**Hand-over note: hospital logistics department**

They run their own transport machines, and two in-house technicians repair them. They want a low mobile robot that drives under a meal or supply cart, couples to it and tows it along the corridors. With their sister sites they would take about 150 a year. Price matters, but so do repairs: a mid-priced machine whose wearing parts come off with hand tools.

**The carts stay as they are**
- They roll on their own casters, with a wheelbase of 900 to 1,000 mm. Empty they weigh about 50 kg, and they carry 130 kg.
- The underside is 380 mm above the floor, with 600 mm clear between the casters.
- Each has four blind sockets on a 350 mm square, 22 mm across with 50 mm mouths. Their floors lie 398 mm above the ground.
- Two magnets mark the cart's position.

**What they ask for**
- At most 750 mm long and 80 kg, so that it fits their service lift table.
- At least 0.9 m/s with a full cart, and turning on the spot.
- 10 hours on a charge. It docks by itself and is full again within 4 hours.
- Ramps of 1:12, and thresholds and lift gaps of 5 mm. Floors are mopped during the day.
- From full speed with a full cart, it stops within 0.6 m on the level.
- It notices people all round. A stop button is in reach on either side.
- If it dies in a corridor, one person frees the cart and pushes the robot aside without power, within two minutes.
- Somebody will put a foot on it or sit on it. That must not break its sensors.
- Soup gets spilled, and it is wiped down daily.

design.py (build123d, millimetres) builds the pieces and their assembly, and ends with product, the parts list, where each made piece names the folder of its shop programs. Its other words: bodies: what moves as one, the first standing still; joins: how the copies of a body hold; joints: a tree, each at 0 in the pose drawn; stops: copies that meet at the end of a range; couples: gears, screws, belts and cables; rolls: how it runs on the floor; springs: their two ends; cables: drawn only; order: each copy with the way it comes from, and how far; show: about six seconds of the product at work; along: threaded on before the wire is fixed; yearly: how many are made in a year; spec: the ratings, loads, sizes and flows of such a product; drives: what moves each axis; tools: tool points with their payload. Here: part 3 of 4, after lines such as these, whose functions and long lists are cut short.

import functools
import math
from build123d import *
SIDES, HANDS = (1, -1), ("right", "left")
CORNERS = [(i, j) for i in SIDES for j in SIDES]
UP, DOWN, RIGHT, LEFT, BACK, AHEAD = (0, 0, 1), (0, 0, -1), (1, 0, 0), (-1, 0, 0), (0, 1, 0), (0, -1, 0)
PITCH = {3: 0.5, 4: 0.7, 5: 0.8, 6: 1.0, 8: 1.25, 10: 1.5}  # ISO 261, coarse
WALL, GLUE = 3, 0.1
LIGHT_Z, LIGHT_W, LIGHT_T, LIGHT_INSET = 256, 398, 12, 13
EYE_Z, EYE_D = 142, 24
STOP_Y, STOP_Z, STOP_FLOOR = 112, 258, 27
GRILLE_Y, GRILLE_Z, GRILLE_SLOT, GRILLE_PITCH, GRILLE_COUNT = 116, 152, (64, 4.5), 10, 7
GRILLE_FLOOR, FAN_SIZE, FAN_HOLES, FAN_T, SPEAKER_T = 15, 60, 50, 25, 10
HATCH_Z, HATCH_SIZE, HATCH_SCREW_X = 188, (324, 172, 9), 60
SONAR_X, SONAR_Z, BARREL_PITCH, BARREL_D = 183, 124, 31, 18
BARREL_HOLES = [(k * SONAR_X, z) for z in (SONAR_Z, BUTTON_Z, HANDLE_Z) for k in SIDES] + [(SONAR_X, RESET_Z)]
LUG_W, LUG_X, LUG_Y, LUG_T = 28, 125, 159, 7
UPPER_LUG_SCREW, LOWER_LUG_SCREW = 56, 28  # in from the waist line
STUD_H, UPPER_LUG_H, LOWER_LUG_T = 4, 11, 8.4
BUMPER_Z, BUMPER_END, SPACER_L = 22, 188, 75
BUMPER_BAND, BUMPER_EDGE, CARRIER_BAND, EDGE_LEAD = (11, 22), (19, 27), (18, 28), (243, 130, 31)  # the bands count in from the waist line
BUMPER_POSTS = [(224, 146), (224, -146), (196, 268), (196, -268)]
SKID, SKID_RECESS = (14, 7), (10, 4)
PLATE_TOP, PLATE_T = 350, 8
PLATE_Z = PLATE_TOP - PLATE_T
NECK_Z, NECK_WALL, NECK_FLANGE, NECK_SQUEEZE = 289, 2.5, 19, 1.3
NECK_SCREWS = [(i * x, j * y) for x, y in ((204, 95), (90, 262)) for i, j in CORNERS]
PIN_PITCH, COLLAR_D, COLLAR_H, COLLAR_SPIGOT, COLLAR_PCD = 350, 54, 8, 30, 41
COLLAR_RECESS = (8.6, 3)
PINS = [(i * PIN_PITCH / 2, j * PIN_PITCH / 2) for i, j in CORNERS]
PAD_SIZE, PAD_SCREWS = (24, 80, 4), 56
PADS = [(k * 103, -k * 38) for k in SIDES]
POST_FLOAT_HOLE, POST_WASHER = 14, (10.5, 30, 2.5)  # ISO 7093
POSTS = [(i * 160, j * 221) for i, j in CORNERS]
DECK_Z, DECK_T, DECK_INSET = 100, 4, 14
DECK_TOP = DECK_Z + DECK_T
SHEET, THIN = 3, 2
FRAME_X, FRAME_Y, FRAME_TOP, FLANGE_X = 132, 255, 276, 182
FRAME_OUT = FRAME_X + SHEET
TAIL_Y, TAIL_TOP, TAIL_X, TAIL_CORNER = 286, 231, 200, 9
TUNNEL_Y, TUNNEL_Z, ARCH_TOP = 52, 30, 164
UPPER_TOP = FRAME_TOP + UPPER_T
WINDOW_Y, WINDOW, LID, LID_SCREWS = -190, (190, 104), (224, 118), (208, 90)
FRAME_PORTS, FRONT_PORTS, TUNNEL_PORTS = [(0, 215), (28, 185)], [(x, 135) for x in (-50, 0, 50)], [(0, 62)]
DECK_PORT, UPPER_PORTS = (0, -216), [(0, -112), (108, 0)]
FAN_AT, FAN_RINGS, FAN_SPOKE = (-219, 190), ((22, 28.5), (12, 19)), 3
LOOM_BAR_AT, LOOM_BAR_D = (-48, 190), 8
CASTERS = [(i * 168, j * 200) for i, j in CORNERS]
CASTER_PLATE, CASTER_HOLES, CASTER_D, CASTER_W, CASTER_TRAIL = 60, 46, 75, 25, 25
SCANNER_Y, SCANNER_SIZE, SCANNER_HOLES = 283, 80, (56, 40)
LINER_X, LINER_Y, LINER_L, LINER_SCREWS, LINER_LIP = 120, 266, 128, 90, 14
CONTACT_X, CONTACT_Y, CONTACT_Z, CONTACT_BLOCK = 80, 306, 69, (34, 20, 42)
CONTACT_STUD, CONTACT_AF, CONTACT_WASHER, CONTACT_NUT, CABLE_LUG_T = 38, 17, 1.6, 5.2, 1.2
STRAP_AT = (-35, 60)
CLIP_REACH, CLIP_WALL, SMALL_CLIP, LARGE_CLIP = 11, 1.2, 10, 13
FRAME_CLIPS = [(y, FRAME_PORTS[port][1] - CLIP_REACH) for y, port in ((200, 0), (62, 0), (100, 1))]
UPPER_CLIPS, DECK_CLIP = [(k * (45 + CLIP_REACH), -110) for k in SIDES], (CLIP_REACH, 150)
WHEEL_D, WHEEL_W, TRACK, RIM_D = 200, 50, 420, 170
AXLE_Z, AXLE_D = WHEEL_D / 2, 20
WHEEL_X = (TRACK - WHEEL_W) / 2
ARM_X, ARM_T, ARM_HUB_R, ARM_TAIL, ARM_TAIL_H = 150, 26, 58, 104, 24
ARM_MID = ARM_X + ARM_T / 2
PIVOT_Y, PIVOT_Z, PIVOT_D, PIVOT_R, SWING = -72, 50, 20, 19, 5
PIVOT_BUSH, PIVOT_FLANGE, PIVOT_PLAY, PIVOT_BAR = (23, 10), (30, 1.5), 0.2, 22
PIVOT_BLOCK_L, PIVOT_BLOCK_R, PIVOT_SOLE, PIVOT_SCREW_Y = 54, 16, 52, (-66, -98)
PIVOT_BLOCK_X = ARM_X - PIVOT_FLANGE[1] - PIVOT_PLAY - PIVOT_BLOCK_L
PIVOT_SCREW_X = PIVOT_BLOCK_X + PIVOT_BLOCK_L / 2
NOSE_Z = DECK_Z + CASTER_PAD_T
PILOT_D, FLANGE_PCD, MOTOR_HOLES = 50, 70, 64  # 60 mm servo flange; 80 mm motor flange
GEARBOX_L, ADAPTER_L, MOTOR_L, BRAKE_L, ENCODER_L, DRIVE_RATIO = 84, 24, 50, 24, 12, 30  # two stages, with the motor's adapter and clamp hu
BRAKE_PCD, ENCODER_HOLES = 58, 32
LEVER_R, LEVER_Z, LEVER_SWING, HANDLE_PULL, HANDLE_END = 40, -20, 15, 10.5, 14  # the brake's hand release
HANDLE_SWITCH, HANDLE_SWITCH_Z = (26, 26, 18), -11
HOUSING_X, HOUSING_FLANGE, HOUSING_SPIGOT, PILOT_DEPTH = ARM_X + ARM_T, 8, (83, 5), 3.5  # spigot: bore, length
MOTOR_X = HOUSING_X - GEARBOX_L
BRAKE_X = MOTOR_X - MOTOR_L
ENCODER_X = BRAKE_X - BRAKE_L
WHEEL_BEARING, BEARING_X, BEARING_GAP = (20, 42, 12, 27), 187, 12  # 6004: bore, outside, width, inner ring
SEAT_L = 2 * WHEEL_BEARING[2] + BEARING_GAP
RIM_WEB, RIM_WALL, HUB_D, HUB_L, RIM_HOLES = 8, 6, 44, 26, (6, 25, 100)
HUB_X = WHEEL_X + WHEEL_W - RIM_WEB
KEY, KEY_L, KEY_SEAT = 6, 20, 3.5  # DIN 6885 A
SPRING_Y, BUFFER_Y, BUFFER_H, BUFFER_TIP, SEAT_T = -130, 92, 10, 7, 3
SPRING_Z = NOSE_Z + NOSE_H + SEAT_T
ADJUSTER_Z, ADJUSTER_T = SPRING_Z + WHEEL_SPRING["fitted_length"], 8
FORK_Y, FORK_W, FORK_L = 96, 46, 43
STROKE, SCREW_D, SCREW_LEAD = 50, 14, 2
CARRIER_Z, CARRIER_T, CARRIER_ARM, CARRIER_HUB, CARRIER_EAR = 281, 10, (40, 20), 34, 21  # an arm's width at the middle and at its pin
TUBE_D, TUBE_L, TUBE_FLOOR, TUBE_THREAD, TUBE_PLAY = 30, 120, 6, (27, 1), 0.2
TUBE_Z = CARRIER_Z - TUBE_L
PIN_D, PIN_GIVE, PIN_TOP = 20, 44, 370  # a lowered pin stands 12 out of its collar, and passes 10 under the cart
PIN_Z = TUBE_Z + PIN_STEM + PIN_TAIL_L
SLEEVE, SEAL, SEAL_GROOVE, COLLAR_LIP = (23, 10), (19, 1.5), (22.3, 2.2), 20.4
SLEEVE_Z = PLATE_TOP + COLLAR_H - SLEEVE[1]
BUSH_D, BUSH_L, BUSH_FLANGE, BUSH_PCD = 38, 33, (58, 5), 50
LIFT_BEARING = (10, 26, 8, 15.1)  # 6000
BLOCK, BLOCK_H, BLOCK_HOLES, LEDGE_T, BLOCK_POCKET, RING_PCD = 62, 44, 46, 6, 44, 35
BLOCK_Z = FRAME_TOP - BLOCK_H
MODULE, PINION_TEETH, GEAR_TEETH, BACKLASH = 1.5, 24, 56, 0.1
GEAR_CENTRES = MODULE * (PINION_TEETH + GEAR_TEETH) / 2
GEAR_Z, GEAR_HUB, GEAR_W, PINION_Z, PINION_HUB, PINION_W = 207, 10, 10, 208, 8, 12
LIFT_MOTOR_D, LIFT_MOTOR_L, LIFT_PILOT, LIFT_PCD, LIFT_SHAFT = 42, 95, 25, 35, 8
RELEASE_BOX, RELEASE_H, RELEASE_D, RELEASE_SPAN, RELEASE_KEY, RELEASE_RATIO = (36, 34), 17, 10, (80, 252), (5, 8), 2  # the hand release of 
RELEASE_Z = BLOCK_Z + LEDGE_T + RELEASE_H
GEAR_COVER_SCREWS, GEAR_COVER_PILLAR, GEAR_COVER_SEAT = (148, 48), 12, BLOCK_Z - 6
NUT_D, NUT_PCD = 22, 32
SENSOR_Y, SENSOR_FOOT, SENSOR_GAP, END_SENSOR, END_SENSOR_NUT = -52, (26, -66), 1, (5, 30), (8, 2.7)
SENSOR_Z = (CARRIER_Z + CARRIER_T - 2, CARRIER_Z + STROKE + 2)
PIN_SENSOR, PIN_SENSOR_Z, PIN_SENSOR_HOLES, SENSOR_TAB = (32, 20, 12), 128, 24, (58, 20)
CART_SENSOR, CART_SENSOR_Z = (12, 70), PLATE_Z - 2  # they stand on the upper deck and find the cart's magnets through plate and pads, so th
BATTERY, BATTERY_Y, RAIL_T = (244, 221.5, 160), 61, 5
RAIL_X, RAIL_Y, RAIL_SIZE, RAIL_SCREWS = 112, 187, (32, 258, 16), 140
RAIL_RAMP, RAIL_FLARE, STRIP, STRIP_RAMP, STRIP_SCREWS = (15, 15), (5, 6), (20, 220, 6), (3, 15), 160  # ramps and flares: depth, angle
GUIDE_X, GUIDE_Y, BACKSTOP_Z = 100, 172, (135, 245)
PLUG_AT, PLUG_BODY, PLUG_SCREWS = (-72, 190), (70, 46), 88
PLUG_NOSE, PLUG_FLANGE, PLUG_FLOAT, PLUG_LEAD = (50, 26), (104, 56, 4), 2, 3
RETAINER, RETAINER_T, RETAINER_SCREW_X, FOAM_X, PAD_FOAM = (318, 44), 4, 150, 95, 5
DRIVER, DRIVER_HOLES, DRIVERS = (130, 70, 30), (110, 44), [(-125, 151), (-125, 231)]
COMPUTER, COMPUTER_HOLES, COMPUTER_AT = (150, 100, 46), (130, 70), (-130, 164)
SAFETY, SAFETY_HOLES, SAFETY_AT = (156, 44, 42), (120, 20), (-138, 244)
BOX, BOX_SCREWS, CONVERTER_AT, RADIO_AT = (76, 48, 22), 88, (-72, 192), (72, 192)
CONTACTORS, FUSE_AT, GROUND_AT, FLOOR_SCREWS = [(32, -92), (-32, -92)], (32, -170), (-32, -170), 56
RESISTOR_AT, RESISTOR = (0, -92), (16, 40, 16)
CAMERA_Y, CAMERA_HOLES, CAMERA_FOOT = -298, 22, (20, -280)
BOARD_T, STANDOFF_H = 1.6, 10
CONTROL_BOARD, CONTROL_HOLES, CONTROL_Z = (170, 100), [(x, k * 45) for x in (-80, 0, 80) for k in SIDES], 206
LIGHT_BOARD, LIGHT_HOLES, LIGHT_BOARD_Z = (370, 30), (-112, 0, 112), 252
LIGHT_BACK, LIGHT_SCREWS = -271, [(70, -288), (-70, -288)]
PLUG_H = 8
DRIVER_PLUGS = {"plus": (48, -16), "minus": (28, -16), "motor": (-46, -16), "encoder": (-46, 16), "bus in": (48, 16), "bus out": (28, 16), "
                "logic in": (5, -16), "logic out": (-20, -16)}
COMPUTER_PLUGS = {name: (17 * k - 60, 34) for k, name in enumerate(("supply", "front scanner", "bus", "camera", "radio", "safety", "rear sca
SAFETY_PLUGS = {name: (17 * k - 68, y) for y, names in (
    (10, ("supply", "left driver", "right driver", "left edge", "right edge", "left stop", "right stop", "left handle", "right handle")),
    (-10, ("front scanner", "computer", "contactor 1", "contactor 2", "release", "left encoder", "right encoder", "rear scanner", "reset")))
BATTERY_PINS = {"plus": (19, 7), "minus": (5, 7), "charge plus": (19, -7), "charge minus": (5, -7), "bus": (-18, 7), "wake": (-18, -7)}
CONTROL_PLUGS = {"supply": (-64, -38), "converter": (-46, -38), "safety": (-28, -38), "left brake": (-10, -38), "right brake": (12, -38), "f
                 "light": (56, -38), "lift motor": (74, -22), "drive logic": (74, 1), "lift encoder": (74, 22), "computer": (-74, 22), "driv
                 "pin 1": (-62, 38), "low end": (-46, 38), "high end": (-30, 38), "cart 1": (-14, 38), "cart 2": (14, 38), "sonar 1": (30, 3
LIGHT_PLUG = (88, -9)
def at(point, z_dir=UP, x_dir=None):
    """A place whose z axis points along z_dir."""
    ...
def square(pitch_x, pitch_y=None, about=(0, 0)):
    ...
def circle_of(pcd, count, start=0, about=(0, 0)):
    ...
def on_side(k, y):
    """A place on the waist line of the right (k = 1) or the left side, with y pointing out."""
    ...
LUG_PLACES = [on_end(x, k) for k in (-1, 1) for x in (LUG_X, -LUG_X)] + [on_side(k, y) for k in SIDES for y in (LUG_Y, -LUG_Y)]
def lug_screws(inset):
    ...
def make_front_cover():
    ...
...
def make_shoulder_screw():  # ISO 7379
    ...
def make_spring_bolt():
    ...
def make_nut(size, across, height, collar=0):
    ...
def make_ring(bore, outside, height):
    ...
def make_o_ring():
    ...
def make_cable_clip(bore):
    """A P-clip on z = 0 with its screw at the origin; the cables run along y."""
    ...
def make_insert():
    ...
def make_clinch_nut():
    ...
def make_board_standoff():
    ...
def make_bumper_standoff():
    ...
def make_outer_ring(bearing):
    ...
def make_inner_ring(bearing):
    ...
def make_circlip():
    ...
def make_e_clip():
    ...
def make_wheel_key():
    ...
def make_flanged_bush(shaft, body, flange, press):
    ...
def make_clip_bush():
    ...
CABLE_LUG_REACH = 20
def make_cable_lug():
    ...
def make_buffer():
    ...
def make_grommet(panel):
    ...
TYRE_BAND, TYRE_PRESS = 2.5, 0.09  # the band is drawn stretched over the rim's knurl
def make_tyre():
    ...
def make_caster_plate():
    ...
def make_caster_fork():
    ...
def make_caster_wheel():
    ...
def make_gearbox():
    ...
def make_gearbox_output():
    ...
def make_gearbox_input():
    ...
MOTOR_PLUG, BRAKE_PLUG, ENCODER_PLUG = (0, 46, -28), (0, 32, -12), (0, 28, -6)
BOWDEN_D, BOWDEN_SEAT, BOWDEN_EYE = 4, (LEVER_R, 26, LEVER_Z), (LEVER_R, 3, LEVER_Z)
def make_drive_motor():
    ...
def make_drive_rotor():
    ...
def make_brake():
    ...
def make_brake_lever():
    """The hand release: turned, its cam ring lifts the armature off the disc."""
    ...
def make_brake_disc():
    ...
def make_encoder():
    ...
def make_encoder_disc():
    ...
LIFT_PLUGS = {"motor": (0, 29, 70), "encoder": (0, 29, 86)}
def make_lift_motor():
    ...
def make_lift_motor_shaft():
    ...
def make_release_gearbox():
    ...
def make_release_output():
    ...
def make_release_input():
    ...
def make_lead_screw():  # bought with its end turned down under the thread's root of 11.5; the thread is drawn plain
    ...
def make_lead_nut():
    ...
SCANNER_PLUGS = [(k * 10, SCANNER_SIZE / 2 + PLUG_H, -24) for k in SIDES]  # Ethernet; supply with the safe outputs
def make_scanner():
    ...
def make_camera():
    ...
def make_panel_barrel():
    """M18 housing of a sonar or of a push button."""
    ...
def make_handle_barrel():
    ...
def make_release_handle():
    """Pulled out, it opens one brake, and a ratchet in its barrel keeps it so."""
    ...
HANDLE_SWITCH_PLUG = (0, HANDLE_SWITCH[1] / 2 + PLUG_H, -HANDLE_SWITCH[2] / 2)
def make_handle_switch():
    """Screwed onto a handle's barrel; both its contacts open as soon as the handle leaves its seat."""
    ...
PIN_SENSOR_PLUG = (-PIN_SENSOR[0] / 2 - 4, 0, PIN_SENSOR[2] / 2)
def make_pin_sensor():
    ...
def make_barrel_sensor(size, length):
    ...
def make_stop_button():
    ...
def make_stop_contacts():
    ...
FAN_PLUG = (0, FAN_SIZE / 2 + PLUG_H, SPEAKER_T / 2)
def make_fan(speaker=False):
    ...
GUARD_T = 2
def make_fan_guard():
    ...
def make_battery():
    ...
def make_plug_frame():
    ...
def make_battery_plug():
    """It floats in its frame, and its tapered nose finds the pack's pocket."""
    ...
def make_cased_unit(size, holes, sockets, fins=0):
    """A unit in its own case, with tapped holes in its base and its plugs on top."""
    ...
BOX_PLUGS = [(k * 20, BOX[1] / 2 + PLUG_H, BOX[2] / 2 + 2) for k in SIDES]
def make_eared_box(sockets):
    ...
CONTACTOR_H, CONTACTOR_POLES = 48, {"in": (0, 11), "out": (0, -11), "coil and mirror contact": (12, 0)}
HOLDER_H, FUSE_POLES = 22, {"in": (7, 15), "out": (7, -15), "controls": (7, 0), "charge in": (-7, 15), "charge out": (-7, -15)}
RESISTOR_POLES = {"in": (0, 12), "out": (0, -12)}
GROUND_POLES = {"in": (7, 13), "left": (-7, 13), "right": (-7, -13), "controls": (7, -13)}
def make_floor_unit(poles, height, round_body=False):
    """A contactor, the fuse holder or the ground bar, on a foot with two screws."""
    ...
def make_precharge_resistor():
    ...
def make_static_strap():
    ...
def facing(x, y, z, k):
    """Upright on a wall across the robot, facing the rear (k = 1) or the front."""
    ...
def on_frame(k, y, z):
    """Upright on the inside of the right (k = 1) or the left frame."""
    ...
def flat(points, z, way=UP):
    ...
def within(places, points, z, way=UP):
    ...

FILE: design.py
def along(places, *distances):
    return [place * Pos(0, 0, z) for place in places for z in distances]


DRIVES = [at((0, 0, AXLE_Z), (k, 0, 0)) for k in SIDES]
MOTORS = [drive * Rot(0, 0, 90 - 90 * k) for drive, k in zip(DRIVES, SIDES)]
ARMS = [at((x, 0, AXLE_Z), RIGHT) for x in (ARM_X, -ARM_X - ARM_T)]
PIVOTS = [at((0, PIVOT_Y, PIVOT_Z), (k, 0, 0)) for k in SIDES]
CASTER_PADS = [at((x, y, NOSE_Z), DOWN, (k, 0, 0)) for (x, y), k in zip(FRONT_CASTERS, SIDES)]
PIN_SENSORS = [at((k * PIN_PITCH / 2, PIN_PITCH / 2 - PIN_SENSOR[2] / 2, PIN_SENSOR_Z), BACK, (k, 0, 0)) for k in SIDES]  # under the rear pins; with these two in, all four are
STRIPS = [at((k * GUIDE_X, GUIDE_Y, FRAME_TOP), DOWN) for k in SIDES] + [at((0, TUNNEL_Y + SHEET, z), BACK, UP) for z in BACKSTOP_Z]
SCANNERS = [Rot(0, 0, turn) * Pos(0, -SCANNER_Y, DECK_Z) for turn in (0, 180)]
STOP_WALLS, GRILLE_WALL = [on_side(k, STOP_Y) for k in SIDES], on_side(1, GRILLE_Y)
STOPS = [wall * facing(0, -STOP_FLOOR, STOP_Z, 1) for wall in STOP_WALLS]
SPEAKER_PLACE, FAN_PLACE = GRILLE_WALL * facing(0, -GRILLE_FLOOR, GRILLE_Z, -1), at((-FRAME_OUT, *FAN_AT), LEFT, DOWN)
BARRELS = [facing(x, TAIL_Y, z, 1) for x, z in BARREL_HOLES]
HANDLES, SKIDS = BARRELS[4:6], [(x, y) for x, y in BUMPER_HOLES if y == BUMPER_POSTS[-1][1]]
HANDLE_SWITCHES = [place * Pos(0, 0, HANDLE_SWITCH_Z) * Rot(0, 0, -90 * k) for place, k in zip(HANDLES, SIDES)]
END_SENSORS = [facing(0, -CARRIER_HUB - SENSOR_GAP, z, 1) for z in SENSOR_Z]
CONTACTS = [facing(k * CONTACT_X, CONTACT_Y + CONTACT_BLOCK[1] / 2, CONTACT_Z, 1) for k in SIDES]
DRIVER_PLACES = [on_frame(-1, *place) for place in DRIVERS]
COMPUTER_PLACE, SAFETY_PLACE = on_frame(1, *COMPUTER_AT), on_frame(1, *SAFETY_AT)
CONVERTER_PLACE, RADIO_PLACE = [facing(x, -FRAME_Y, z, -1) * Rot(0, 0, 180) for x, z in (CONVERTER_AT, RADIO_AT)]
CONTROL_PLACE = facing(0, SHEET - FRAME_Y + STANDOFF_H, CONTROL_Z, 1)
LIGHT_PLACE = facing(0, -FRAME_Y - STANDOFF_H, LIGHT_BOARD_Z, -1)
CAMERA_PLACE, PLUG_PLACE = facing(0, CAMERA_Y, EYE_Z, -1), facing(PLUG_AT[0], TUNNEL_Y + SHEET, PLUG_AT[1], 1)
LIFT_MOTOR_PLACE = Pos(GEAR_CENTRES, 0, BLOCK_Z + LEDGE_T) * Rot(0, 0, -90)
PINION_PLACES = [Rot(0, 0, turn) * Pos(GEAR_CENTRES, 0, PINION_Z) * Rot(0, 0, 180 / PINION_TEETH) for turn in (0, 180)]
PINION_SHAFTS = along(PINION_PLACES, BLOCK_Z + LEDGE_T - PINION_Z)
RELEASE_AXIS = at((0, 0, RELEASE_Z), LEFT)
CABLE_LUGS = [place * Pos(0, 0, -CONTACT_BLOCK[1] - CONTACT_WASHER - CONTACT_NUT - CABLE_LUG_T) * Rot(0, 0, 90 - 90 * k) for place, k in zip(CONTACTS, SIDES)]
CONTACTOR_PLACES = [Pos(x, y, DECK_TOP) * Rot(0, 0, turn) for (x, y), turn in zip(CONTACTORS, (0, 180))]
SMALL_CLIPS = [at((k * FRAME_OUT, *FRAME_CLIPS[0]), (k, 0, 0), UP) for k in SIDES] + [at((*spot, FRAME_TOP), DOWN, (-k, 0, 0)) for spot, k in zip(UPPER_CLIPS, SIDES)]
LARGE_CLIPS = [at((k * FRAME_OUT, y, z), (k, 0, 0), UP) for k in SIDES for y, z in FRAME_CLIPS[1:]] + [at((*DECK_CLIP, DECK_Z), DOWN, LEFT)]
FUSE_PLACE, GROUND_PLACE, RESISTOR_PLACE = flat((FUSE_AT, GROUND_AT, RESISTOR_AT), DECK_TOP)


def copies(shape, places):
    return [shape.moved(place) for place in places]


if __name__ == "__main__":
    cap, button, sunk = make_cap_screw, make_button_screw, make_sunk_screw
    caster_holes = [p for caster in CASTERS for p in square(CASTER_HOLES, about=caster)]
    wheel_bearings = along(DRIVES, BEARING_X, BEARING_X + WHEEL_BEARING[2] + BEARING_GAP)
    lift_bearings = [Pos(0, 0, BLOCK_Z + LEDGE_T + k * LIFT_BEARING[2]) for k in (0, 1)]
    board_screws = within([CONTROL_PLACE], CONTROL_HOLES, BOARD_T) + within([LIGHT_PLACE], [(x, z - LIGHT_BOARD_Z) for x, z in LIGHT_STANDOFFS], BOARD_T)
    assembly = Compound(children=[
        make_front_deck().moved(Pos(0, 0, DECK_Z)),  # Front deck-1
        make_rear_deck().moved(Pos(0, 0, DECK_Z)),  # Rear deck-1
        make_motor_tunnel(),  # Motor tunnel-1
        make_right_frame(),  # Right frame-1
        make_left_frame(),  # Left frame-1
        make_front_bulkhead().moved(facing(0, SHEET - FRAME_Y, 0, -1)),  # Front bulkhead-1
        make_rear_bulkhead().moved(facing(0, TUNNEL_Y + SHEET, 0, -1)),  # Rear bulkhead-1
        *copies(make_stop_fork(), [Pos(k * FRAME_OUT, FORK_Y, FORK_Z) * Rot(0, 0, 90 - 90 * k) for k in SIDES]),  # Stop fork
        *copies(make_sensor_tab(), along(PIN_SENSORS, -SHEET)),  # Sensor tab
        make_loom_bar().moved(at((0, *LOOM_BAR_AT), RIGHT)),  # Loom bar-1
        make_upper_deck().moved(Pos(0, 0, FRAME_TOP)),  # Upper deck-1
        make_service_lid().moved(Pos(0, WINDOW_Y, UPPER_TOP)),  # Service lid-1
        *copies(button(4, 6), flat(LID_HOLES, UPPER_TOP + THIN)),  # Lid screw
        *copies(make_grommet(SHEET), [at((k * FRAME_X, *port), (k, 0, 0)) for k in SIDES for port in FRAME_PORTS] + [facing(x, -FRAME_Y, z, 1) for x, z in FRONT_PORTS]
                + [facing(x, k * TUNNEL_Y, z, k) for x, z in TUNNEL_PORTS for k in SIDES]),  # Wall grommet
        *copies(make_grommet(DECK_T), flat([DECK_PORT], DECK_Z) + flat(UPPER_PORTS, FRAME_TOP)),  # Deck grommet
        make_static_strap().moved(facing(STRAP_AT[0], TUNNEL_Y + SHEET, STRAP_AT[1], 1)),  # Static strap-1
        button(5, 12).moved(facing(STRAP_AT[0], TUNNEL_Y + SHEET + THIN, STRAP_AT[1], 1)),  # Strap screw-1
        make_nut(5, 8, 4.7, 1.5).moved(facing(STRAP_AT[0], TUNNEL_Y, STRAP_AT[1], -1)),  # Strap nut-1
        *copies(make_cable_clip(SMALL_CLIP), SMALL_CLIPS),  # Small cable clip
        *copies(make_cable_clip(LARGE_CLIP), LARGE_CLIPS),  # Large cable clip
        *copies(button(3, 5), along(SMALL_CLIPS + LARGE_CLIPS, THIN)),  # Clip screw
        # casters
        *copies(make_caster_plate(), flat(CASTERS, DECK_Z)),  # Caster plate
        *copies(make_caster_fork(), flat(CASTERS, DECK_Z)),  # Caster fork
        *copies(make_caster_wheel(), [at((x, y + CASTER_TRAIL, CASTER_D / 2), RIGHT) for x, y in CASTERS]),  # Caster wheel
        *copies(cap(6, 12), flat(caster_holes, DECK_Z - SHEET, DOWN)),  # Caster screw with thread lock
        *copies(make_clinch_nut(), flat([p for caster in REAR_CASTERS for p in square(CASTER_HOLES, about=caster)], DECK_TOP)),  # Caster nut
        *copies(make_caster_pad(), CASTER_PADS),  # Caster pad

        *copies(sunk(6, 25), [pad * Pos(x, y, z - 0.13) for pad in CASTER_PADS for x, y, z in CASTER_PAD_SINKS]),  # Nose screw
        # drives: -1 right, -2 left
        *copies(make_swing_arm(), ARMS),  # Swing arm
        *copies(make_flanged_bush(PIVOT_D, PIVOT_BUSH, PIVOT_FLANGE, 0.07), [p * at((0, 0, z), way) for p in PIVOTS for z, way in ((ARM_X + ARM_T, UP), (ARM_X, DOWN))]),  # Pivot bush
        *copies(make_pivot_block(), along(PIVOTS[:1], PIVOT_BLOCK_X, -PIVOT_BLOCK_X - PIVOT_BLOCK_L)),  # Pivot block
        *copies(cap(6, 16), flat(PIVOT_HOLES, DECK_TOP)),  # Pivot screw with thread lock
        make_pivot_shaft().moved(PIVOTS[0]),  # Pivot shaft-1
        *copies(make_set_screw(), flat([(k * PIVOT_SCREW_X, PIVOT_Y) for k in SIDES], PIVOT_Z - PIVOT_BLOCK_R + 0.02, DOWN)),  # Pivot set screw with thread lock
        *copies(make_e_clip(), along(PIVOTS, SHAFT_GROOVE[1] + 0.02)),  # Pivot clip
        *copies(make_buffer(), [at((i * ARM_MID, BUFFER_Y, AXLE_Z + j * ARM_TAIL_H / 2), (0, 0, j)) for i, j in CORNERS]),  # Rubber buffer
        *copies(make_spring_seat(), flat(SPRING_BOLTS, SPRING_Z)),  # Spring seat
        *copies(cap(6, 20), flat(SPRING_BOLTS, SPRING_Z + SPIGOT_H - 1)),  # Seat screw
        *copies(make_wheel_spring(), flat(SPRING_BOLTS, SPRING_Z)),  # Wheel spring
        *copies(make_preload_nut(), flat(SPRING_BOLTS, ADJUSTER_Z)),  # Preload nut
        *copies(make_nut(10, 16, 5), flat(SPRING_BOLTS, ADJUSTER_Z + ADJUSTER_T) + flat(SPRING_BOLTS, FRAME_TOP - SHEET, DOWN)),  # Spring lock nut
        *copies(make_spring_bolt(), flat(SPRING_BOLTS, FRAME_TOP)),  # Spring bolt
        *copies(make_bearing_housing(), along(DRIVES, HOUSING_X)),  # Bearing housing
        *copies(cap(5, 35), within(DRIVES, ARM_HOLES, ARM_X, DOWN)),  # Housing screw
        *copies(cap(5, 16), within(DRIVES, circle_of(FLANGE_PCD, 4, 45), HOUSING_X + HOUSING_FLANGE)),  # Gearbox screw
        *copies(make_outer_ring(WHEEL_BEARING), wheel_bearings),  # Wheel bearing outer
        *copies(make_inner_ring(WHEEL_BEARING), wheel_bearings),  # Wheel bearing inner
        *copies(make_circlip(), along(DRIVES, BEARING_X - 0.1 - CIRCLIP[2])),  # Bearing circlip
        *copies(make_axle(), along(DRIVES, BEARING_X)),  # Axle
        *copies(make_bearing_spacer(), along(DRIVES, BEARING_X + WHEEL_BEARING[2])),  # Bearing spacer
        *copies(make_wheel_spacer(), along(DRIVES, BEARING_X + SEAT_L)),  # Wheel spacer
        *copies(make_wheel_key(), [d * Pos(AXLE_D / 2 - KEY_SEAT, 0, BEARING_X + KEY_Z) for d in DRIVES]),  # Wheel key
        *copies(make_wheel_rim(), along(DRIVES, HUB_X)),  # Wheel rim
        *copies(make_ring(RIM_D - TYRE_PRESS, RIM_D + 2 * TYRE_BAND, WHEEL_W), along(DRIVES, WHEEL_X)),  # Tyre band
        *copies(make_tyre(), along(DRIVES, WHEEL_X)),  # Tyre
        *copies(make_wheel_washer(), along(DRIVES, HUB_X + HUB_L)),  # Wheel washer
        *copies(button(8, 20), along(DRIVES, HUB_X + HUB_L + DECK_T)),  # Wheel screw with thread lock
        *copies(make_gearbox(), along(DRIVES, HOUSING_X)),  # Gearbox
        *copies(make_gearbox_output(), along(DRIVES, HOUSING_X)),  # Gearbox output
        *copies(make_gearbox_input(), along(DRIVES, HOUSING_X)),  # Gearbox input
        *copies(make_drive_motor(), along(MOTORS, MOTOR_X)),  # Drive motor
        *copies(make_drive_rotor(), along(MOTORS, MOTOR_X)),  # Drive rotor
        *copies(cap(5, 16), within(MOTORS, square(MOTOR_HOLES), MOTOR_X - 8, DOWN)),  # Motor screw
        *copies(make_brake(), along(MOTORS, BRAKE_X)),  # Brake
        *copies(make_brake_disc(), along(MOTORS, BRAKE_X)),  # Brake disc
        *copies(make_brake_lever(), along(MOTORS, BRAKE_X)),  # Brake lever
        *copies(button(4, 10), within(MOTORS, circle_of(BRAKE_PCD, 3, 30), BRAKE_X - 4, DOWN)),  # Brake screw
        *copies(make_encoder(), along(MOTORS, ENCODER_X)),  # Encoder
        *copies(make_encoder_disc(), along(MOTORS, ENCODER_X)),  # Encoder disc
        *copies(button(3, 16), within(MOTORS, circle_of(ENCODER_HOLES, 2, 135), ENCODER_X - ENCODER_L, DOWN)),  # Encoder screw
        # coupling
        make_lift_housing().moved(Pos(0, 0, BLOCK_Z)),  # Lift housing-1
        *copies(sunk(5, 12), flat(square(BLOCK_HOLES), UPPER_TOP - 0.1)),  # Lift housing screw
        *copies(make_outer_ring(LIFT_BEARING), lift_bearings),  # Lift bearing outer
        *copies(make_inner_ring(LIFT_BEARING), lift_bearings),  # Lift bearing inner
        make_bearing_ring().moved(Pos(0, 0, BLOCK_Z + RING_Z)),  # Bearing ring-1
        *copies(button(3, 8), flat(circle_of(RING_PCD, 3), BLOCK_Z + RING_Z + THIN)),  # Ring screw
        make_lead_screw().moved(Pos(0, 0, GEAR_Z)),  # Lead screw-1
        make_lead_nut().moved(Pos(0, 0, CARRIER_Z)),  # Lead nut-1
        make_lift_gear().moved(Pos(0, 0, GEAR_Z)),  # Lift gear-1
        make_nut(8, 13, 6.8, 2.4).moved(at((0, 0, GEAR_Z), DOWN)),  # Gear nut-1
        make_lift_motor().moved(LIFT_MOTOR_PLACE),  # Lift motor-1
        make_lift_motor_shaft().moved(PINION_SHAFTS[0]),  # Lift motor shaft-1
        make_release_gearbox().moved(Pos(-GEAR_CENTRES, 0, BLOCK_Z + LEDGE_T) * Rot(0, 0, 180)),  # Release gearbox-1
        make_release_output().moved(PINION_SHAFTS[1]),  # Release gearbox output-1
        make_release_input().moved(RELEASE_AXIS * Pos(0, 0, GEAR_CENTRES)),  # Release gearbox input-1
        make_release_shaft().moved(RELEASE_AXIS * Pos(0, 0, RELEASE_SPAN[0])),  # Release shaft-1
        make_clip_bush().moved(RELEASE_AXIS * Pos(0, 0, FRAME_OUT)),  # Release bush-1
        *copies(button(4, 12), flat(LEDGE_HOLES, BLOCK_Z, DOWN)),  # Lift motor screw
        *copies(make_lift_pinion(), PINION_PLACES),  # Lift pinion
        *copies(make_set_screw(), [at((LIFT_BEARING[0] / 2 + 5.5, 0, GEAR_Z + GEAR_HUB / 2), RIGHT)]
                + [place * at((LIFT_SHAFT / 2 + 5.5, 0, PINION_HUB / 2), RIGHT) for place in PINION_PLACES]),  # Gear set screw with thread lock
        make_gear_cover(),  # Gear cover-1
        *copies(button(4, 12), flat(square(*GEAR_COVER_SCREWS), GEAR_COVER_SEAT, DOWN)),  # Gear cover screw with thread lock
        make_pin_carrier().moved(Pos(0, 0, CARRIER_Z)),  # Pin carrier-1
        *copies(sunk(5, 16), flat(circle_of(NUT_PCD, 4), CARRIER_Z + CARRIER_T - 0.1)),  # Carrier screw
        *copies(make_guide_tube(), flat(PINS, TUBE_Z)),  # Guide tube
        *copies(make_pin_spring(), flat(PINS, TUBE_Z + TUBE_FLOOR)),  # Pin spring
        *copies(make_coupling_pin(), flat(PINS, PIN_Z)),  # Coupling pin
        *copies(make_shoulder_screw(), flat(PINS, TUBE_Z, DOWN)),  # Pin stem
        *copies(make_guide_bush(), [Pos(x, y, FRAME_TOP) * Rot(0, 0, turn) for (x, y), turn in zip(PINS, BUSH_TURNS)]),  # Guide bush
        *copies(button(4, 10), flat(BUSH_SCREWS, FRAME_TOP - BUSH_FLANGE[1], DOWN)),  # Bush screw
        make_sensor_bracket().moved(Pos(0, SENSOR_Y, UPPER_TOP)),  # Sensor bracket-1
        *copies(button(4, 6), flat(SENSOR_FOOT_HOLES, UPPER_TOP + THIN)),  # Sensor bracket screw
        *copies(make_barrel_sensor(*END_SENSOR), END_SENSORS),  # End sensor
        *copies(make_nut(END_SENSOR[0], *END_SENSOR_NUT), [facing(0, SENSOR_Y - THIN * (k < 0), z, k) for z in SENSOR_Z for k in SIDES]),  # End sensor nut
        *copies(make_pin_sensor(), PIN_SENSORS),  # Pin sensor
        *copies(button(3, 16), within(PIN_SENSORS, circle_of(PIN_SENSOR_HOLES, 2), PIN_SENSOR[2])),  # Pin sensor screw
        *copies(make_barrel_sensor(*CART_SENSOR), flat(PADS, CART_SENSOR_Z)),  # Cart sensor
        *copies(make_nut(CART_SENSOR[0], 17, 4), flat(PADS, UPPER_TOP) + flat(PADS, FRAME_TOP, DOWN)),  # Cart sensor nut
        # top
        *copies(make_plate_post(), flat(POSTS, UPPER_TOP)),  # Plate post
        *copies(make_ring(*POST_WASHER), flat(POSTS, FRAME_TOP - SHEET, DOWN)),  # Post washer
        *copies(make_nut(10, 16, 8.4, 3), flat(POSTS, FRAME_TOP - SHEET - POST_WASHER[2], DOWN)),  # Post nut
        make_top_plate().moved(Pos(0, 0, PLATE_Z)),  # Top plate-1
        *copies(sunk(8, 20), flat(POSTS, PLATE_TOP - 0.14)),  # Plate screw
        make_neck(),  # Neck-1
        make_neck_seal(),  # Neck seal-1
        *copies(make_ring(3.2, 7, 0.5), flat(NECK_SCREWS, PLATE_Z - NECK_WALL, DOWN)),  # Neck washer
        *copies(button(3, 6), flat(NECK_SCREWS, PLATE_Z - NECK_WALL - 0.5, DOWN)),  # Neck screw
        *copies(make_pin_collar(), flat(PINS, PLATE_TOP)),  # Pin collar
        *copies(make_ring(PIN_D + 0.04, SLEEVE[0] + 0.07, SLEEVE[1]), flat(PINS, SLEEVE_Z)),  # Collar sleeve
        *copies(make_o_ring(), flat(PINS, SLEEVE_Z - SEAL_GROOVE[1] / 2)),  # Pin seal
        *copies(button(4, 12), flat(COLLAR_SCREWS, PLATE_TOP + COLLAR_H - COLLAR_RECESS[1])),  # Collar screw
        *copies(make_sensor_pad(), flat(PADS, PLATE_TOP)),  # Sensor pad
        *copies(sunk(4, 10), flat(PAD_HOLES, PLATE_TOP + PAD_SIZE[2] - 0.12)),  # Pad screw
        # sensors
        *copies(make_scanner(), SCANNERS),  # Safety scanner
        *copies(sunk(5, 12), within(SCANNERS, square(*SCANNER_HOLES), DECK_T - 0.1)),  # Scanner screw
        *copies(make_notch_liner(), [Rot(0, 0, turn) * Pos(k * LINER_X, LINER_Y, DECK_Z) for turn in (180, 0) for k in SIDES]),  # Notch liner
        *copies(button(4, 6), flat([(x, k * y) for k in (-1, 1) for x, y in LINER_HOLES], DECK_Z - THIN, DOWN)),  # Liner screw with thread lock
        make_camera_bracket().moved(Pos(0, CAMERA_Y, DECK_TOP)),  # Camera bracket-1
        *copies(button(3, 5), flat(CAMERA_FOOT_HOLES, DECK_TOP + THIN)),  # Camera bracket screw
        make_camera().moved(CAMERA_PLACE),  # Camera-1
        *copies(button(3, 6), within([CAMERA_PLACE], square(CAMERA_HOLES), -THIN, DOWN)),  # Camera screw
        *copies(make_panel_barrel(), BARRELS[:2]),  # Sonar
        make_panel_barrel().moved(BARRELS[2]),  # Power button-1
        make_panel_barrel().moved(BARRELS[3]),  # Brake release button-1
        make_panel_barrel().moved(BARRELS[6]),  # Reset button-1
        *copies(make_handle_barrel(), HANDLES),  # Handle barrel
        *copies(make_release_handle(), HANDLES),  # Brake release handle
        *copies(make_handle_switch(), HANDLE_SWITCHES),  # Handle switch
        *copies(make_nut(BARREL_D, 24, 4), within(BARRELS, [(0, 0)], -SHEET, DOWN)),  # Barrel nut
        # supply and controls
        *copies(make_battery_rail(), [Pos(k * RAIL_X, RAIL_Y, DECK_TOP) * Rot(0, 0, 90 - 90 * k) for k in SIDES]),  # Battery rail
        *copies(sunk(4, 10), flat(RAIL_HOLES, DECK_TOP + RAIL_T - 0.52)),  # Rail screw with thread lock
        *copies(make_battery_strip(), STRIPS),  # Battery strip
        *copies(sunk(4, 10), within(STRIPS, [(0, k * STRIP_SCREWS / 2) for k in SIDES], STRIP[2] - 0.52)),  # Strip screw with thread lock
        make_battery().moved(Pos(0, BATTERY_Y, DECK_TOP + RAIL_T)),  # Battery-1
        make_battery_plug().moved(PLUG_PLACE),  # Battery plug-1
        make_plug_frame().moved(PLUG_PLACE),  # Plug frame-1
        *copies(button(3, 8), [facing(x, TUNNEL_Y + SHEET + PLUG_FLANGE[2], z, 1) for x, z in PLUG_HOLES]),  # Plug screw
        make_battery_retainer().moved(facing(0, TAIL_Y, HATCH_Z, 1)),  # Battery retainer-1
        *copies(make_battery_pad(), [facing(k * FOAM_X, TAIL_Y, HATCH_Z, -1) for k in SIDES]),  # Battery pad
        *copies(cap(6, 12), [facing(k * RETAINER_SCREW_X, TAIL_Y + RETAINER_T, HATCH_Z, 1) for k in SIDES]),  # Retainer screw
        *copies(make_clinch_nut(), [facing(k * RETAINER_SCREW_X, TAIL_Y - SHEET, HATCH_Z, -1) for k in SIDES]),  # Retainer nut
        *copies(make_contact_block(), [Pos(k * CONTACT_X, CONTACT_Y, DECK_Z) for k in SIDES]),  # Contact block
        *copies(sunk(5, 16), flat(CONTACT_HOLES, DECK_TOP - 0.1)),  # Contact block screw
        *copies(make_charging_contact(), CONTACTS),  # Charging contact
        *copies(make_ring(6.4, 18, CONTACT_WASHER), within(CONTACTS, [(0, 0)], -CONTACT_BLOCK[1], DOWN)),  # Contact washer
        *copies(make_nut(6, 10, CONTACT_NUT), within(CONTACTS, [(0, 0)], -CONTACT_BLOCK[1] - CONTACT_WASHER, DOWN)),  # Contact nut
        *copies(make_cable_lug(), CABLE_LUGS),  # Cable lug
        *copies(make_nut(6, 10, 5.2, 1.8), within(CABLE_LUGS, [(0, 0)], 0, DOWN)),  # Lug nut
        *copies(make_cased_unit(DRIVER, DRIVER_HOLES, DRIVER_PLUGS), DRIVER_PLACES),  # Motor driver
        make_cased_unit(COMPUTER, COMPUTER_HOLES, COMPUTER_PLUGS, fins=8).moved(COMPUTER_PLACE),  # Computer-1
        make_cased_unit(SAFETY, SAFETY_HOLES, SAFETY_PLUGS).moved(SAFETY_PLACE),  # Safety controller-1
        *copies(button(4, 10), [at((k * FRAME_OUT, y, z), (k, 0, 0)) for k, holes in ((1, RIGHT_FRAME_HOLES), (-1, LEFT_FRAME_HOLES)) for y, z in holes]),  # Unit screw with nylon patch
        *copies(make_floor_unit(CONTACTOR_POLES, CONTACTOR_H, round_body=True), CONTACTOR_PLACES),  # Contactor
        make_floor_unit(FUSE_POLES, HOLDER_H).moved(FUSE_PLACE),  # Fuse holder-1
        make_floor_unit(GROUND_POLES, HOLDER_H).moved(GROUND_PLACE),  # Ground bar-1
        make_precharge_resistor().moved(RESISTOR_PLACE),  # Precharge resistor-1
        *copies(button(4, 8), flat(FLOOR_HOLES, DECK_TOP + 4)),  # Floor screw
        make_eared_box(2).moved(CONVERTER_PLACE),  # Converter-1
        make_eared_box(1).moved(RADIO_PLACE),  # Radio-1
        *copies(button(3, 6), [facing(x, -FRAME_Y - SHEET, z, -1) for x, z in BOX_HOLES]),  # Box screw
        make_fan().moved(FAN_PLACE),  # Fan-1
        make_fan_guard().moved(FAN_PLACE * Pos(0, 0, FAN_T)),  # Finger guard-1
        *copies(button(3, 30), within([FAN_PLACE], square(FAN_HOLES), FAN_T + GUARD_T)),  # Guard screw
        *copies(make_board_standoff(), along(board_screws, -BOARD_T - STANDOFF_H)),  # Board standoff
        make_control_board().moved(CONTROL_PLACE),  # Control board-1
        make_light_board().moved(LIGHT_PLACE),  # Light board-1
        *copies(button(3, 6), board_screws),  # Board screw
        make_light_guide().moved(Pos(0, 0, LIGHT_Z - LIGHT_T / 2)),  # Light guide-1
        *copies(make_ring(4.3, 10, FRAME_TOP - LIGHT_Z - LIGHT_T / 2), flat(LIGHT_SCREWS, LIGHT_Z + LIGHT_T / 2)),  # Light spacer
        *copies(button(4, 30), flat(LIGHT_SCREWS, LIGHT_Z - LIGHT_T / 2, DOWN)),  # Light screw
        # covers
        make_front_cover(),  # Front cover-1
        make_rear_cover(),  # Rear cover-1
        make_right_cover(),  # Right cover-1
        make_left_cover(),  # Left cover-1
        *copies(make_upper_lug(), LUG_PLACES),  # Upper lug
        *copies(make_lower_lug(), LUG_PLACES[:4]),  # Lower lug
        *copies(make_side_lug(), LUG_PLACES[4:]),  # Side lug
        *copies(cap(4, 6), flat(lug_screws(LOWER_LUG_SCREW)[4:], DECK_TOP)),  # Cover stud with thread lock
        *copies(button(4, 12), flat(lug_screws(UPPER_LUG_SCREW), UPPER_TOP + LUG_T) + flat(lug_screws(LOWER_LUG_SCREW)[:4], DECK_Z - LOWER_LUG_T, DOWN)),  # Cover screw
        make_battery_hatch(),  # Battery hatch-1
        make_hatch_block(),  # Hatch block-1
        *copies(button(4, 12), [facing(k * HATCH_SCREW_X, TAIL_Y + RETAINER_T + LUG_T, HATCH_Z, 1) for k in SIDES]),  # Hatch screw
        *copies(make_stop_cup(), STOP_WALLS),  # Stop cup
        *copies(make_stop_button(), STOPS),  # Emergency stop button
        *copies(make_stop_contacts(), along(STOPS, -WALL)),  # Stop contacts
        make_grille_frame().moved(GRILLE_WALL),  # Grille frame-1
        *copies(make_insert(), within([SPEAKER_PLACE], square(FAN_HOLES), 0)),  # Grille insert
        make_fan(speaker=True).moved(SPEAKER_PLACE),  # Speaker-1
        *copies(button(3, 14), within([SPEAKER_PLACE], square(FAN_HOLES), SPEAKER_T)),  # Speaker screw
        *copies(make_bumper_standoff(), flat(BUMPER_HOLES, DECK_Z, DOWN)),  # Bumper standoff
        *copies(sunk(5, 12), flat(BUMPER_HOLES, DECK_TOP - 0.1)),  # Standoff screw with thread lock
        *copies(make_bumper_carrier(), [Rot(0, 0, turn) * Pos(0, 0, BUMPER_Z) for turn in (0, 180)]),  # Bumper carrier
        *copies(make_bumper(), [Rot(0, 0, turn) for turn in (0, 180)]),  # Bumper
        *copies(button(5, 12), flat([spot for spot in BUMPER_HOLES if spot not in SKIDS], BUMPER_Z, DOWN)),  # Bumper screw
        *copies(make_skid(), flat(SKIDS, BUMPER_Z, DOWN)),  # Skid
        *copies(button(5, 12), flat(SKIDS, BUMPER_Z - SKID[1] + SKID_RECESS[1], DOWN)),  # Skid screw with thread lock
    ])


# ======================================================================== cables
BEND, BOWDEN_BEND = 3.6, 8  # radius of a cable's bends, in diameters
RED, BLACK, GREY, ORANGE, YELLOW, VIOLET = (f"{colour} rubber" for colour in ("red", "black", "grey", "orange", "yellow", "#7a4aa0"))


def sockets(place, spots, z, way=UP):
    """Where cables leave a unit's plugs, by name; z points the way that they leave."""
    return {name: place * at((x, y, z), way) for name, (x, y) in spots.items()}


def tails(places, z):
    return within(places, [(0, 0)], z, DOWN)


def sideways(places, spot):
    return [place * at(spot, BACK) for place in places]


def passing(body, point, way):
    return [body, [round(v, 2) for v in point], [round(v, 3) for v in way]]


def cable(d, finish, start, end, legs="", body="chassis", bend=BEND):
    """A cable between two plugs, the first of them on body. Its legs: "x40" runs to x = 40, "x" until level with the far plug, "y10/z5" runs aslant."""
    corners = [start.position]
    for leg in legs.split():
        point = dict(zip("xyz", corners[-1]))
        point.update({word[0]: float(word[1:] or getattr(end.position, word[0].upper())) for word in leg.split("/")})
        corners.append(Vector(*point.values()))
    corners.append(end.position)
    ways = [(b - a).normalized() for a, b in zip(corners, corners[1:])]
    points = [(corners[0], ways[0])]
    for corner, before, after in zip(corners[1:], ways, ways[1:]):
        reach = bend * d * math.tan(math.radians(before.get_angle(after)) / 2)
        points += [(corner - before * reach, before), (corner + after * reach, after)]
    points.append((corners[-1], ways[-1]))
    if body != "chassis":  # from a swing arm the cable arches freely up to its second bend, which gives the slack
        del points[1:3]
    points = [p for p, following in zip(points, points[1:]) if (following[0] - p[0]).length > 1 or p is points[0]] + points[-1:]
    return {"d": d, "finish": finish, "through": [passing("chassis" if k else body, *point) for k, point in enumerate(points)]}


def bowden(n, legs):
    """From a brake's lever through its seat, and through the barrel to the handle. Wire and sheath are drawn as one."""
    brake, barrel = MOTORS[n] * Pos(0, 0, BRAKE_X), HANDLES[n]
    run = cable(BOWDEN_D, BLACK, brake * Pos(BOWDEN_SEAT), tails([barrel], -24 - PLUG_H)[0], legs, f"{HANDS[n]} arm", BOWDEN_BEND)
    lever, handle = passing(f"{HANDS[n]} brake lever", (brake * Pos(BOWDEN_EYE)).position, UP), passing(f"{HANDS[n]} brake handle", (barrel * Pos(0, 0, -HANDLE_END)).position, BACK)
    return {**run, "through": [lever, *run["through"], handle]}


battery = sockets(PLUG_PLACE, BATTERY_PINS, -12 - PLUG_H, DOWN)

fuse, ground = sockets(FUSE_PLACE, FUSE_POLES, HOLDER_H + PLUG_H), sockets(GROUND_PLACE, GROUND_POLES, HOLDER_H + PLUG_H)
contactors, resistor = [sockets(place, CONTACTOR_POLES, CONTACTOR_H + PLUG_H) for place in CONTACTOR_PLACES], sockets(RESISTOR_PLACE, RESISTOR_POLES, RESISTOR[2] + PLUG_H)
drivers = [sockets(place, DRIVER_PLUGS, DRIVER[2] + PLUG_H) for place in DRIVER_PLACES]
computer, safety = sockets(COMPUTER_PLACE, COMPUTER_PLUGS, COMPUTER[2] + PLUG_H), sockets(SAFETY_PLACE, SAFETY_PLUGS, SAFETY[2] + PLUG_H)
control, light = sockets(CONTROL_PLACE, CONTROL_PLUGS, BOARD_T), LIGHT_PLACE * Pos(*LIGHT_PLUG, BOARD_T)
converter_in, converter_out, radio = [place * at(BOX_PLUGS[k], BACK) for place, k in ((CONVERTER_PLACE, 1), (CONVERTER_PLACE, 0), (RADIO_PLACE, 0))]
motors, brakes, encoders = (sideways(along(MOTORS, x), spot) for x, spot in ((MOTOR_X, MOTOR_PLUG), (BRAKE_X, BRAKE_PLUG), (ENCODER_X, ENCODER_PLUG)))
lift = {name: LIFT_MOTOR_PLACE * at(spot, BACK) for name, spot in LIFT_PLUGS.items()}
(ethernets, scanners), (speaker, fan) = (sideways(SCANNERS, spot) for spot in SCANNER_PLUGS), sideways([SPEAKER_PLACE, FAN_PLACE], FAN_PLUG)
stops, barrels, (camera,) = tails(STOPS, -WALL - 36 - PLUG_H), tails(BARRELS, -24 - PLUG_H), tails([CAMERA_PLACE], -PLUG_H)
end_sensors, cart_sensors, handles = tails(END_SENSORS, -END_SENSOR[1] - 6), tails(flat(PADS, CART_SENSOR_Z), -CART_SENSOR[1] - 6), sideways(HANDLE_SWITCHES, HANDLE_SWITCH_PLUG)
pin_sensors, edges = [place * at(PIN_SENSOR_PLUG, LEFT) for place in PIN_SENSORS], [at((k * EDGE_LEAD[0], *EDGE_LEAD[1:])) for k in SIDES]
lugs = [place * at((CABLE_LUG_REACH, 0, CABLE_LUG_T / 2), RIGHT) for place in CABLE_LUGS]

# Rails
#   battery   25.6 V, 50 Ah pack; its protection board switches it with the power button, and takes 20 A from the charging contacts (4 mm2, 25 A fuse),
#             which it keeps dead until it sees the dock's voltage
#   traction  24 V, 20 A, 42 A peak: battery, 40 A fuse, contactors 1 and 2 in series (6 mm2), both drives (4 mm2); back over the bus bar.
#             Contactor 1 closes first and charges the drives through the 22 ohm resistor across contactor 2, which follows after 0.5 s
#   controls  24 V, 6.5 A: battery, 7.5 A fuse, control board (1 mm2), which feeds the converter, the safety controller and the drives' logic (0.3 A),
#             so that encoders and CAN stay alive when the contactors open
#   VAUX      24 V, 0.3 A: behind a self-resetting fuse of 0.5 A on the control board, for the thin cables of sensors, fan and light
#   VSAFE     24 V, 6 A: switched by the safety controller's force-guided relay, for both brakes (0.6 A) and the lift motor (3.2 A at the most)
#   12 V, 2 A from the converter for the computer; 5 V, 0.6 A from its USB ports; 5 V, 1 A and 3.3 V, 0.1 A on the control board
# Loads and inputs, each with its own cable below
#   left and right motor (10 A, 21 A peak; 1 mm2 and Hall wires) and encoder: motor drivers 1 and 2
#   each encoder's second lead: the safety controller, which picks the scanners' fields by speed and direction and allows the docking field only under 0.3 m/s.
#     The scanners don't see the flanks, so it holds turns on the spot to 0.1 m/s at the corners, from which the brakes stop in 3 mm.
#     It caps the speed at 0.95 m/s, for stops on wet floors
#   left and right brake (0.3 A), fan (0.1 A), light board (0.08 A): low-side switches on the control board
#   lift motor (2.5 A, 3.2 A peak): the control board's bridge; lift encoder, two end sensors, two pin sensors, two cart sensors, two sonars: its inputs.
#     A pin that has missed its socket gives way at 10 mm of lift, a seated one at 28: if one gives way before 19, the lift goes down again
#   both stop buttons and both safety edges: two-channel inputs of the safety controller, whose outputs drop both contactor coils,
#     both drives' torque-off inputs and VSAFE, so that the brakes close
#   reset button: an input of the safety controller. After such a stop it closes the contactors again only when this button is pressed and let go,
#     with all inputs clear and both mirror contacts closed
#   both scanners: two-channel inputs too; the drives ramp down under the controller's watch, then torque goes off and the brakes close, and the contactors stay in.
#     Their range data go to the computer by Ethernet
#   brake release button: an input of the safety controller; while it is held, VSAFE is on and the drives are off, so that the robot can be pushed.
#     Without power the two handles do this
#   both handle switches: two-channel inputs of the safety controller; while a handle is out the drives stay off, and a reset is asked for afterwards
#   camera, radio, speaker: the computer, which talks CAN with the control board, the drives and the battery
# Clips hold the cables outside the frames and under both decks. In the bay they are tied to the loom bar and into bundles; the ties are not drawn
CABLES = [
    # power
    cable(5, RED, battery["plus"], fuse["in"], "y x-55 x-15/z160 x"),
    cable(5, RED, fuse["out"], contactors[0]["in"], "z180 y-125 x/y-105 y"),
    cable(5, RED, contactors[0]["out"], contactors[1]["in"] * Pos(1.8, 0), "z185 x"),
    cable(4, RED, contactors[1]["out"] * Pos(2.2, 2.2), drivers[0]["plus"], "z195 x-75 z170 y/z155 z"),
    cable(4, RED, contactors[1]["out"] * Pos(2.2, -2.2), drivers[1]["plus"], "z185 y/z195 z"),
    cable(2, RED, contactors[1]["in"] * Pos(-2.2, 0), resistor["out"], "z170 x-15 x-10/y x"),
    cable(2, RED, resistor["in"], contactors[1]["out"] * Pos(-2.2, 0), "z145 y-65/z z175 x y"),
    cable(5, BLACK, battery["minus"], ground["in"], "y-30 x y-60 y-95/z165 y"),
    cable(4, BLACK, ground["left"], drivers[0]["minus"], "z165 x-75 y z"),
    cable(4, BLACK, ground["right"], drivers[1]["minus"], "z175 y z"),
    cable(2.5, RED, fuse["controls"], control["supply"] * Pos(-2, 0), "z x"),
    cable(2.5, BLACK, ground["controls"], control["supply"] * Pos(2, 0), "z150 y-210 x z"),
    cable(4, RED, lugs[0], fuse["charge in"], "x45 y235 y205/z91.8 y180 x2 y130 x5/y95/z58 y-45 z150 y-110 x/y-135 y"),
    cable(4, RED, fuse["charge out"], battery["charge plus"], "z x"),
    cable(4, BLACK, lugs[1], battery["charge minus"], "x-45 y235 y205/z91.8 y180 x-2 y130 x-5/y95/z58 y40 z130 y15/z160 z x"),
    cable(4, GREY, control["converter"], converter_in, "y-215 z135 x y"),
    cable(4, GREY, converter_out, computer["supply"], "z140 x-55 y z"),
    cable(4, GREY, control["safety"], safety["supply"], "y-185 z y"),
    cable(3, GREY, control["drive logic"], drivers[0]["logic in"], "y-160 z y"),
    cable(3, GREY, drivers[0]["logic out"], drivers[1]["logic in"], "x-80 z y"),
    # drives
    cable(7, ORANGE, motors[0], drivers[1]["motor"], "z175 y-150 y/z", "right arm"),
    cable(4, GREY, encoders[0] * Pos(2.2, 0), drivers[1]["encoder"], "z180 y-95 z y", "right arm"),
    cable(3.5, YELLOW, encoders[0] * Pos(-2.2, 0), safety["right encoder"], "z170 y-75 x50 z y", "right arm"),
    cable(3.5, BLACK, brakes[0], control["right brake"], "z175 y-85 x y-160 y-175/z", "right arm"),
    cable(7, ORANGE, motors[1], drivers[0]["motor"], "z175 y-85 y-135/z y", "left arm"),
    cable(4, GREY, encoders[1] * Pos(2.2, 0), drivers[0]["encoder"], "z170 y-90 y-100/z y", "left arm"),
    cable(3.5, YELLOW, encoders[1] * Pos(-2.2, 0), safety["left encoder"], "z180 y x65/z", "left arm"),
    cable(3.5, BLACK, brakes[1], control["left brake"], "z165 y-80 x y-100 y-110/z", "left arm"),
    # Bowden cables from the brakes to their handles
    bowden(0, "z185 x143.2/y16 y185 x/y233/z"),
    bowden(1, "z200 x-143.2/y36/z185 y185 x/y233/z"),
    # lift and coupling
    cable(4, ORANGE, lift["motor"], control["lift motor"], "x104 z260 y-35 x43/z269 y-210 z x"),
    cable(3.5, GREY, lift["encoder"], control["lift encoder"], "x113 z260 y-50 x47/z269 y-135 z x"),
    cable(3, BLACK, end_sensors[0], control["low end"], "y-120 z265 y-215 x/z"),
    cable(3, BLACK, end_sensors[1], control["high end"], "y-115 z305 x5/z290 z265 x y-170 y-195/z"),
    cable(3, BLACK, cart_sensors[0], control["cart 1"], "z250 x80 z272 y-60 x45 y-210 x z"),
    cable(3, BLACK, cart_sensors[1], control["cart 2"], "z240 y-55 z267 x-45 y-215 z x"),
    cable(3, BLACK, pin_sensors[0], control["pin 1"], "x139.7 z186.7 y85 y70/z191 y28 x50 y15/z196 y-65 x/z"),
    cable(3, BLACK, pin_sensors[1], control["pin 2"], "x-139.7 z186.7 y85 y70/z191 y28 x-85 y15/z196 y-100 z220 y-210 x z"),
    # safety
    cable(4, YELLOW, stops[0], safety["right stop"], "x143.2 z217.1 y-3 x105 z184 x75 y-95 z x40 y"),
    cable(4, YELLOW, stops[1], safety["left stop"], "x-143.2 z217.1 y-3 x-120 x-95/z184 y z215 x40 z"),
    cable(3, YELLOW, edges[0], safety["right edge"], "z95 x139.7 z183.3 y85 y70/z179 y28 x90 y0/z196 x55 y-60 y/z"),
    cable(3, YELLOW, edges[1], safety["left edge"], "z95 x-139.7 z183.3 y85 y70/z179 y25 x-35 x-20/z196 y-70 z230 y x65 z"),
    cable(3, YELLOW, barrels[3], safety["release"], "y234 z216.7 x-139.7 y5 x-110 y-25 x-80/z196 y x65/z"),
    cable(3, YELLOW, barrels[6], safety["reset"], "y243 x143.2/z213 y-3 x110 y-25 x60/z184 y-100 y/z"),
    cable(3, YELLOW, handles[0], safety["right handle"], "x146.7 y150 y120/z183.3 y85 y70/z179 y22 x35 y10/z184 y z"),
    cable(3, YELLOW, handles[1], safety["left handle"], "x-146.7 y150 y120/z183.3 y85 y70/z179 y20 x-60 y-10/z184 y-70 z y"),
    cable(4, YELLOW, scanners[0], safety["front scanner"], "y-215 z120 y-200/z145 z160 x5/z185 z y"),
    cable(4, YELLOW, scanners[1], safety["rear scanner"], "y220 x2/y190/z95.8 y120 x5/y90/z67 y-40 z170 y z"),
    cable(3, YELLOW, safety["contactor 1"], contactors[0]["coil and mirror contact"], "x75 x60/z225 x z185 y/z165"),
    cable(3, YELLOW, safety["contactor 2"], contactors[1]["coil and mirror contact"], "x75 x50/z215 x z175 y"),
    cable(3, YELLOW, safety["left driver"], drivers[0]["torque off"], "x40 x25/z245 x-75 y z"),
    cable(3, YELLOW, safety["right driver"], drivers[1]["torque off"], "x55 x45/z250 x10 x0/z x-10 x-35/y"),
    cable(4, GREY, safety["computer"], computer["safety"], "x50 z y"),
    # CAN and Ethernet
    cable(3.5, VIOLET, computer["bus"], control["computer"], "x60 z y-140 x/y-160"),
    cable(3.5, VIOLET, control["drivers"], drivers[0]["bus in"], "y-110 x-70 y z"),
    cable(3.5, VIOLET, drivers[0]["bus out"], drivers[1]["bus in"], "x-75 z200 y/z225 z"),
    cable(3.5, VIOLET, control["battery"], battery["bus"], "y-195 z165 y5 x z"),
    cable(4, GREY, ethernets[0], computer["front scanner"], "y-215 z130 x55 y z"),
    cable(4, GREY, ethernets[1], computer["rear scanner"], "y220 x-2/y190/z95.8 y120 x-5/y90/z67 y50 x-15/y30 y20 x0/y-5 y-25 z165 y-50 y-85/z y"),
    # senses, signals and air
    cable(3.5, BLACK, camera, computer["camera"], "y x50 z"),
    cable(3.5, BLACK, radio, computer["radio"], "z140 y z"),
    cable(3.5, BLACK, speaker, computer["speaker"], "z213 x146.7 y-8 x120 z184 x80 y-130 x45 y/z"),
    cable(3, BLACK, barrels[0], control["sonar 1"], "y240 x139.7 z213.3 y2 x115 z184 x40 y-220 x z"),
    cable(3, BLACK, barrels[1], control["sonar 2"], "y240 x-139.7 z213.3 y2 x-110 y-25 x-85/z184 y-180 x z"),
    cable(3, BLACK, barrels[2], battery["wake"], "y234 z216.7 x139.7 y5 x90 y20/z x"),
    cable(3.5, BLACK, fan, control["fan"], "y-275 z128 x-48 y-210 x/z"),
    cable(3.5, BLACK, light, control["light"], "y-285 x-5 z140 y-215 x z"),
]


# ======================================================================== product
def made(name, material, finish, **more):
    return {name: {"folder": name.lower().replace(" ", "_"), "material": material, "finish": finish, **more}}


def bought(name, what, finish=None, material=None, grams=None, threads=None, **more):
    given = {"finish": finish, "material": material, "grams": grams, "threads": threads}
    return {name: {"bought": what, **{key: value for key, value in given.items() if value}, **more}}


def thread(size, start, end, points=((0, 0),), male=False, pitch=None):
    return [{"male": male, "d": size, "pitch": pitch or PITCH[size], "from": [x, y, start], "to": [x, y, end]} for x, y in points]


def each(name, count, group=0):
    """The copies of a piece, in groups of count: group 0 is -1 to -count."""
    return [f"{name}-{group * count + k + 1}" for k in range(count)]


def one(group, *names):
    return [f"{name}-{group + 1}" for name in names]


def put(names, way=None, travel=60, **more):
    return {"put": [names] if isinstance(names, str) else names, **({"from": list(way), "travel": travel} if way else {}), **more}


def group(name, *steps):
    return {"group": name, "steps": list(steps)}


def axis_of(place):
    return tuple(round(v, 4) for v in Plane(place).z_dir)


def against(way):
    return tuple(-v for v in way)


STAINLESS, ALUMINIUM, ACETAL = "stainless steel 304", "aluminium 6061-T6", "acetal (POM)"
GEARBOX = f"planetary gearbox {DRIVE_RATIO}:1, 60 mm flange, 24 Nm"
MOTOR = "brushless servo motor 24 V 200 W 3000 rpm 0.64 Nm with Hall sensors"
BRAKE = "spring-applied brake 24 V 7 W 0.64 Nm with hand release"  # 19 Nm at the wheel: twice what a 1:12 ramp asks, and no more than a loaded tyre grips
HANDLE = "pull handle M18 with ratchet and Bowden cable"
ENCODER = "safety encoder kit 512 lines, 5 V, two separate outputs"
LIFT_MOTOR = "DC gear motor 24 V 55 W 840 rpm 0.45 Nm with encoder"
LEAD_SCREW = f"lead screw Tr{SCREW_D}x{SCREW_LEAD} with flanged bronze nut"
RELEASE_GEARBOX = f"bevel gearbox {RELEASE_RATIO}:1, 2 Nm"
BATTERY_PLUG = f"floating blind-mate battery connector 75 A with signal contacts, {PLUG_FLOAT} mm of float"
TYRE = f"press-on tyre {WHEEL_D}/{WHEEL_W}-{RIM_D}, cross-grooved, non-marking polyurethane of 75 Shore A on a steel band"
CASTER = f"swivel castor {CASTER_D} mm, 75 kg"
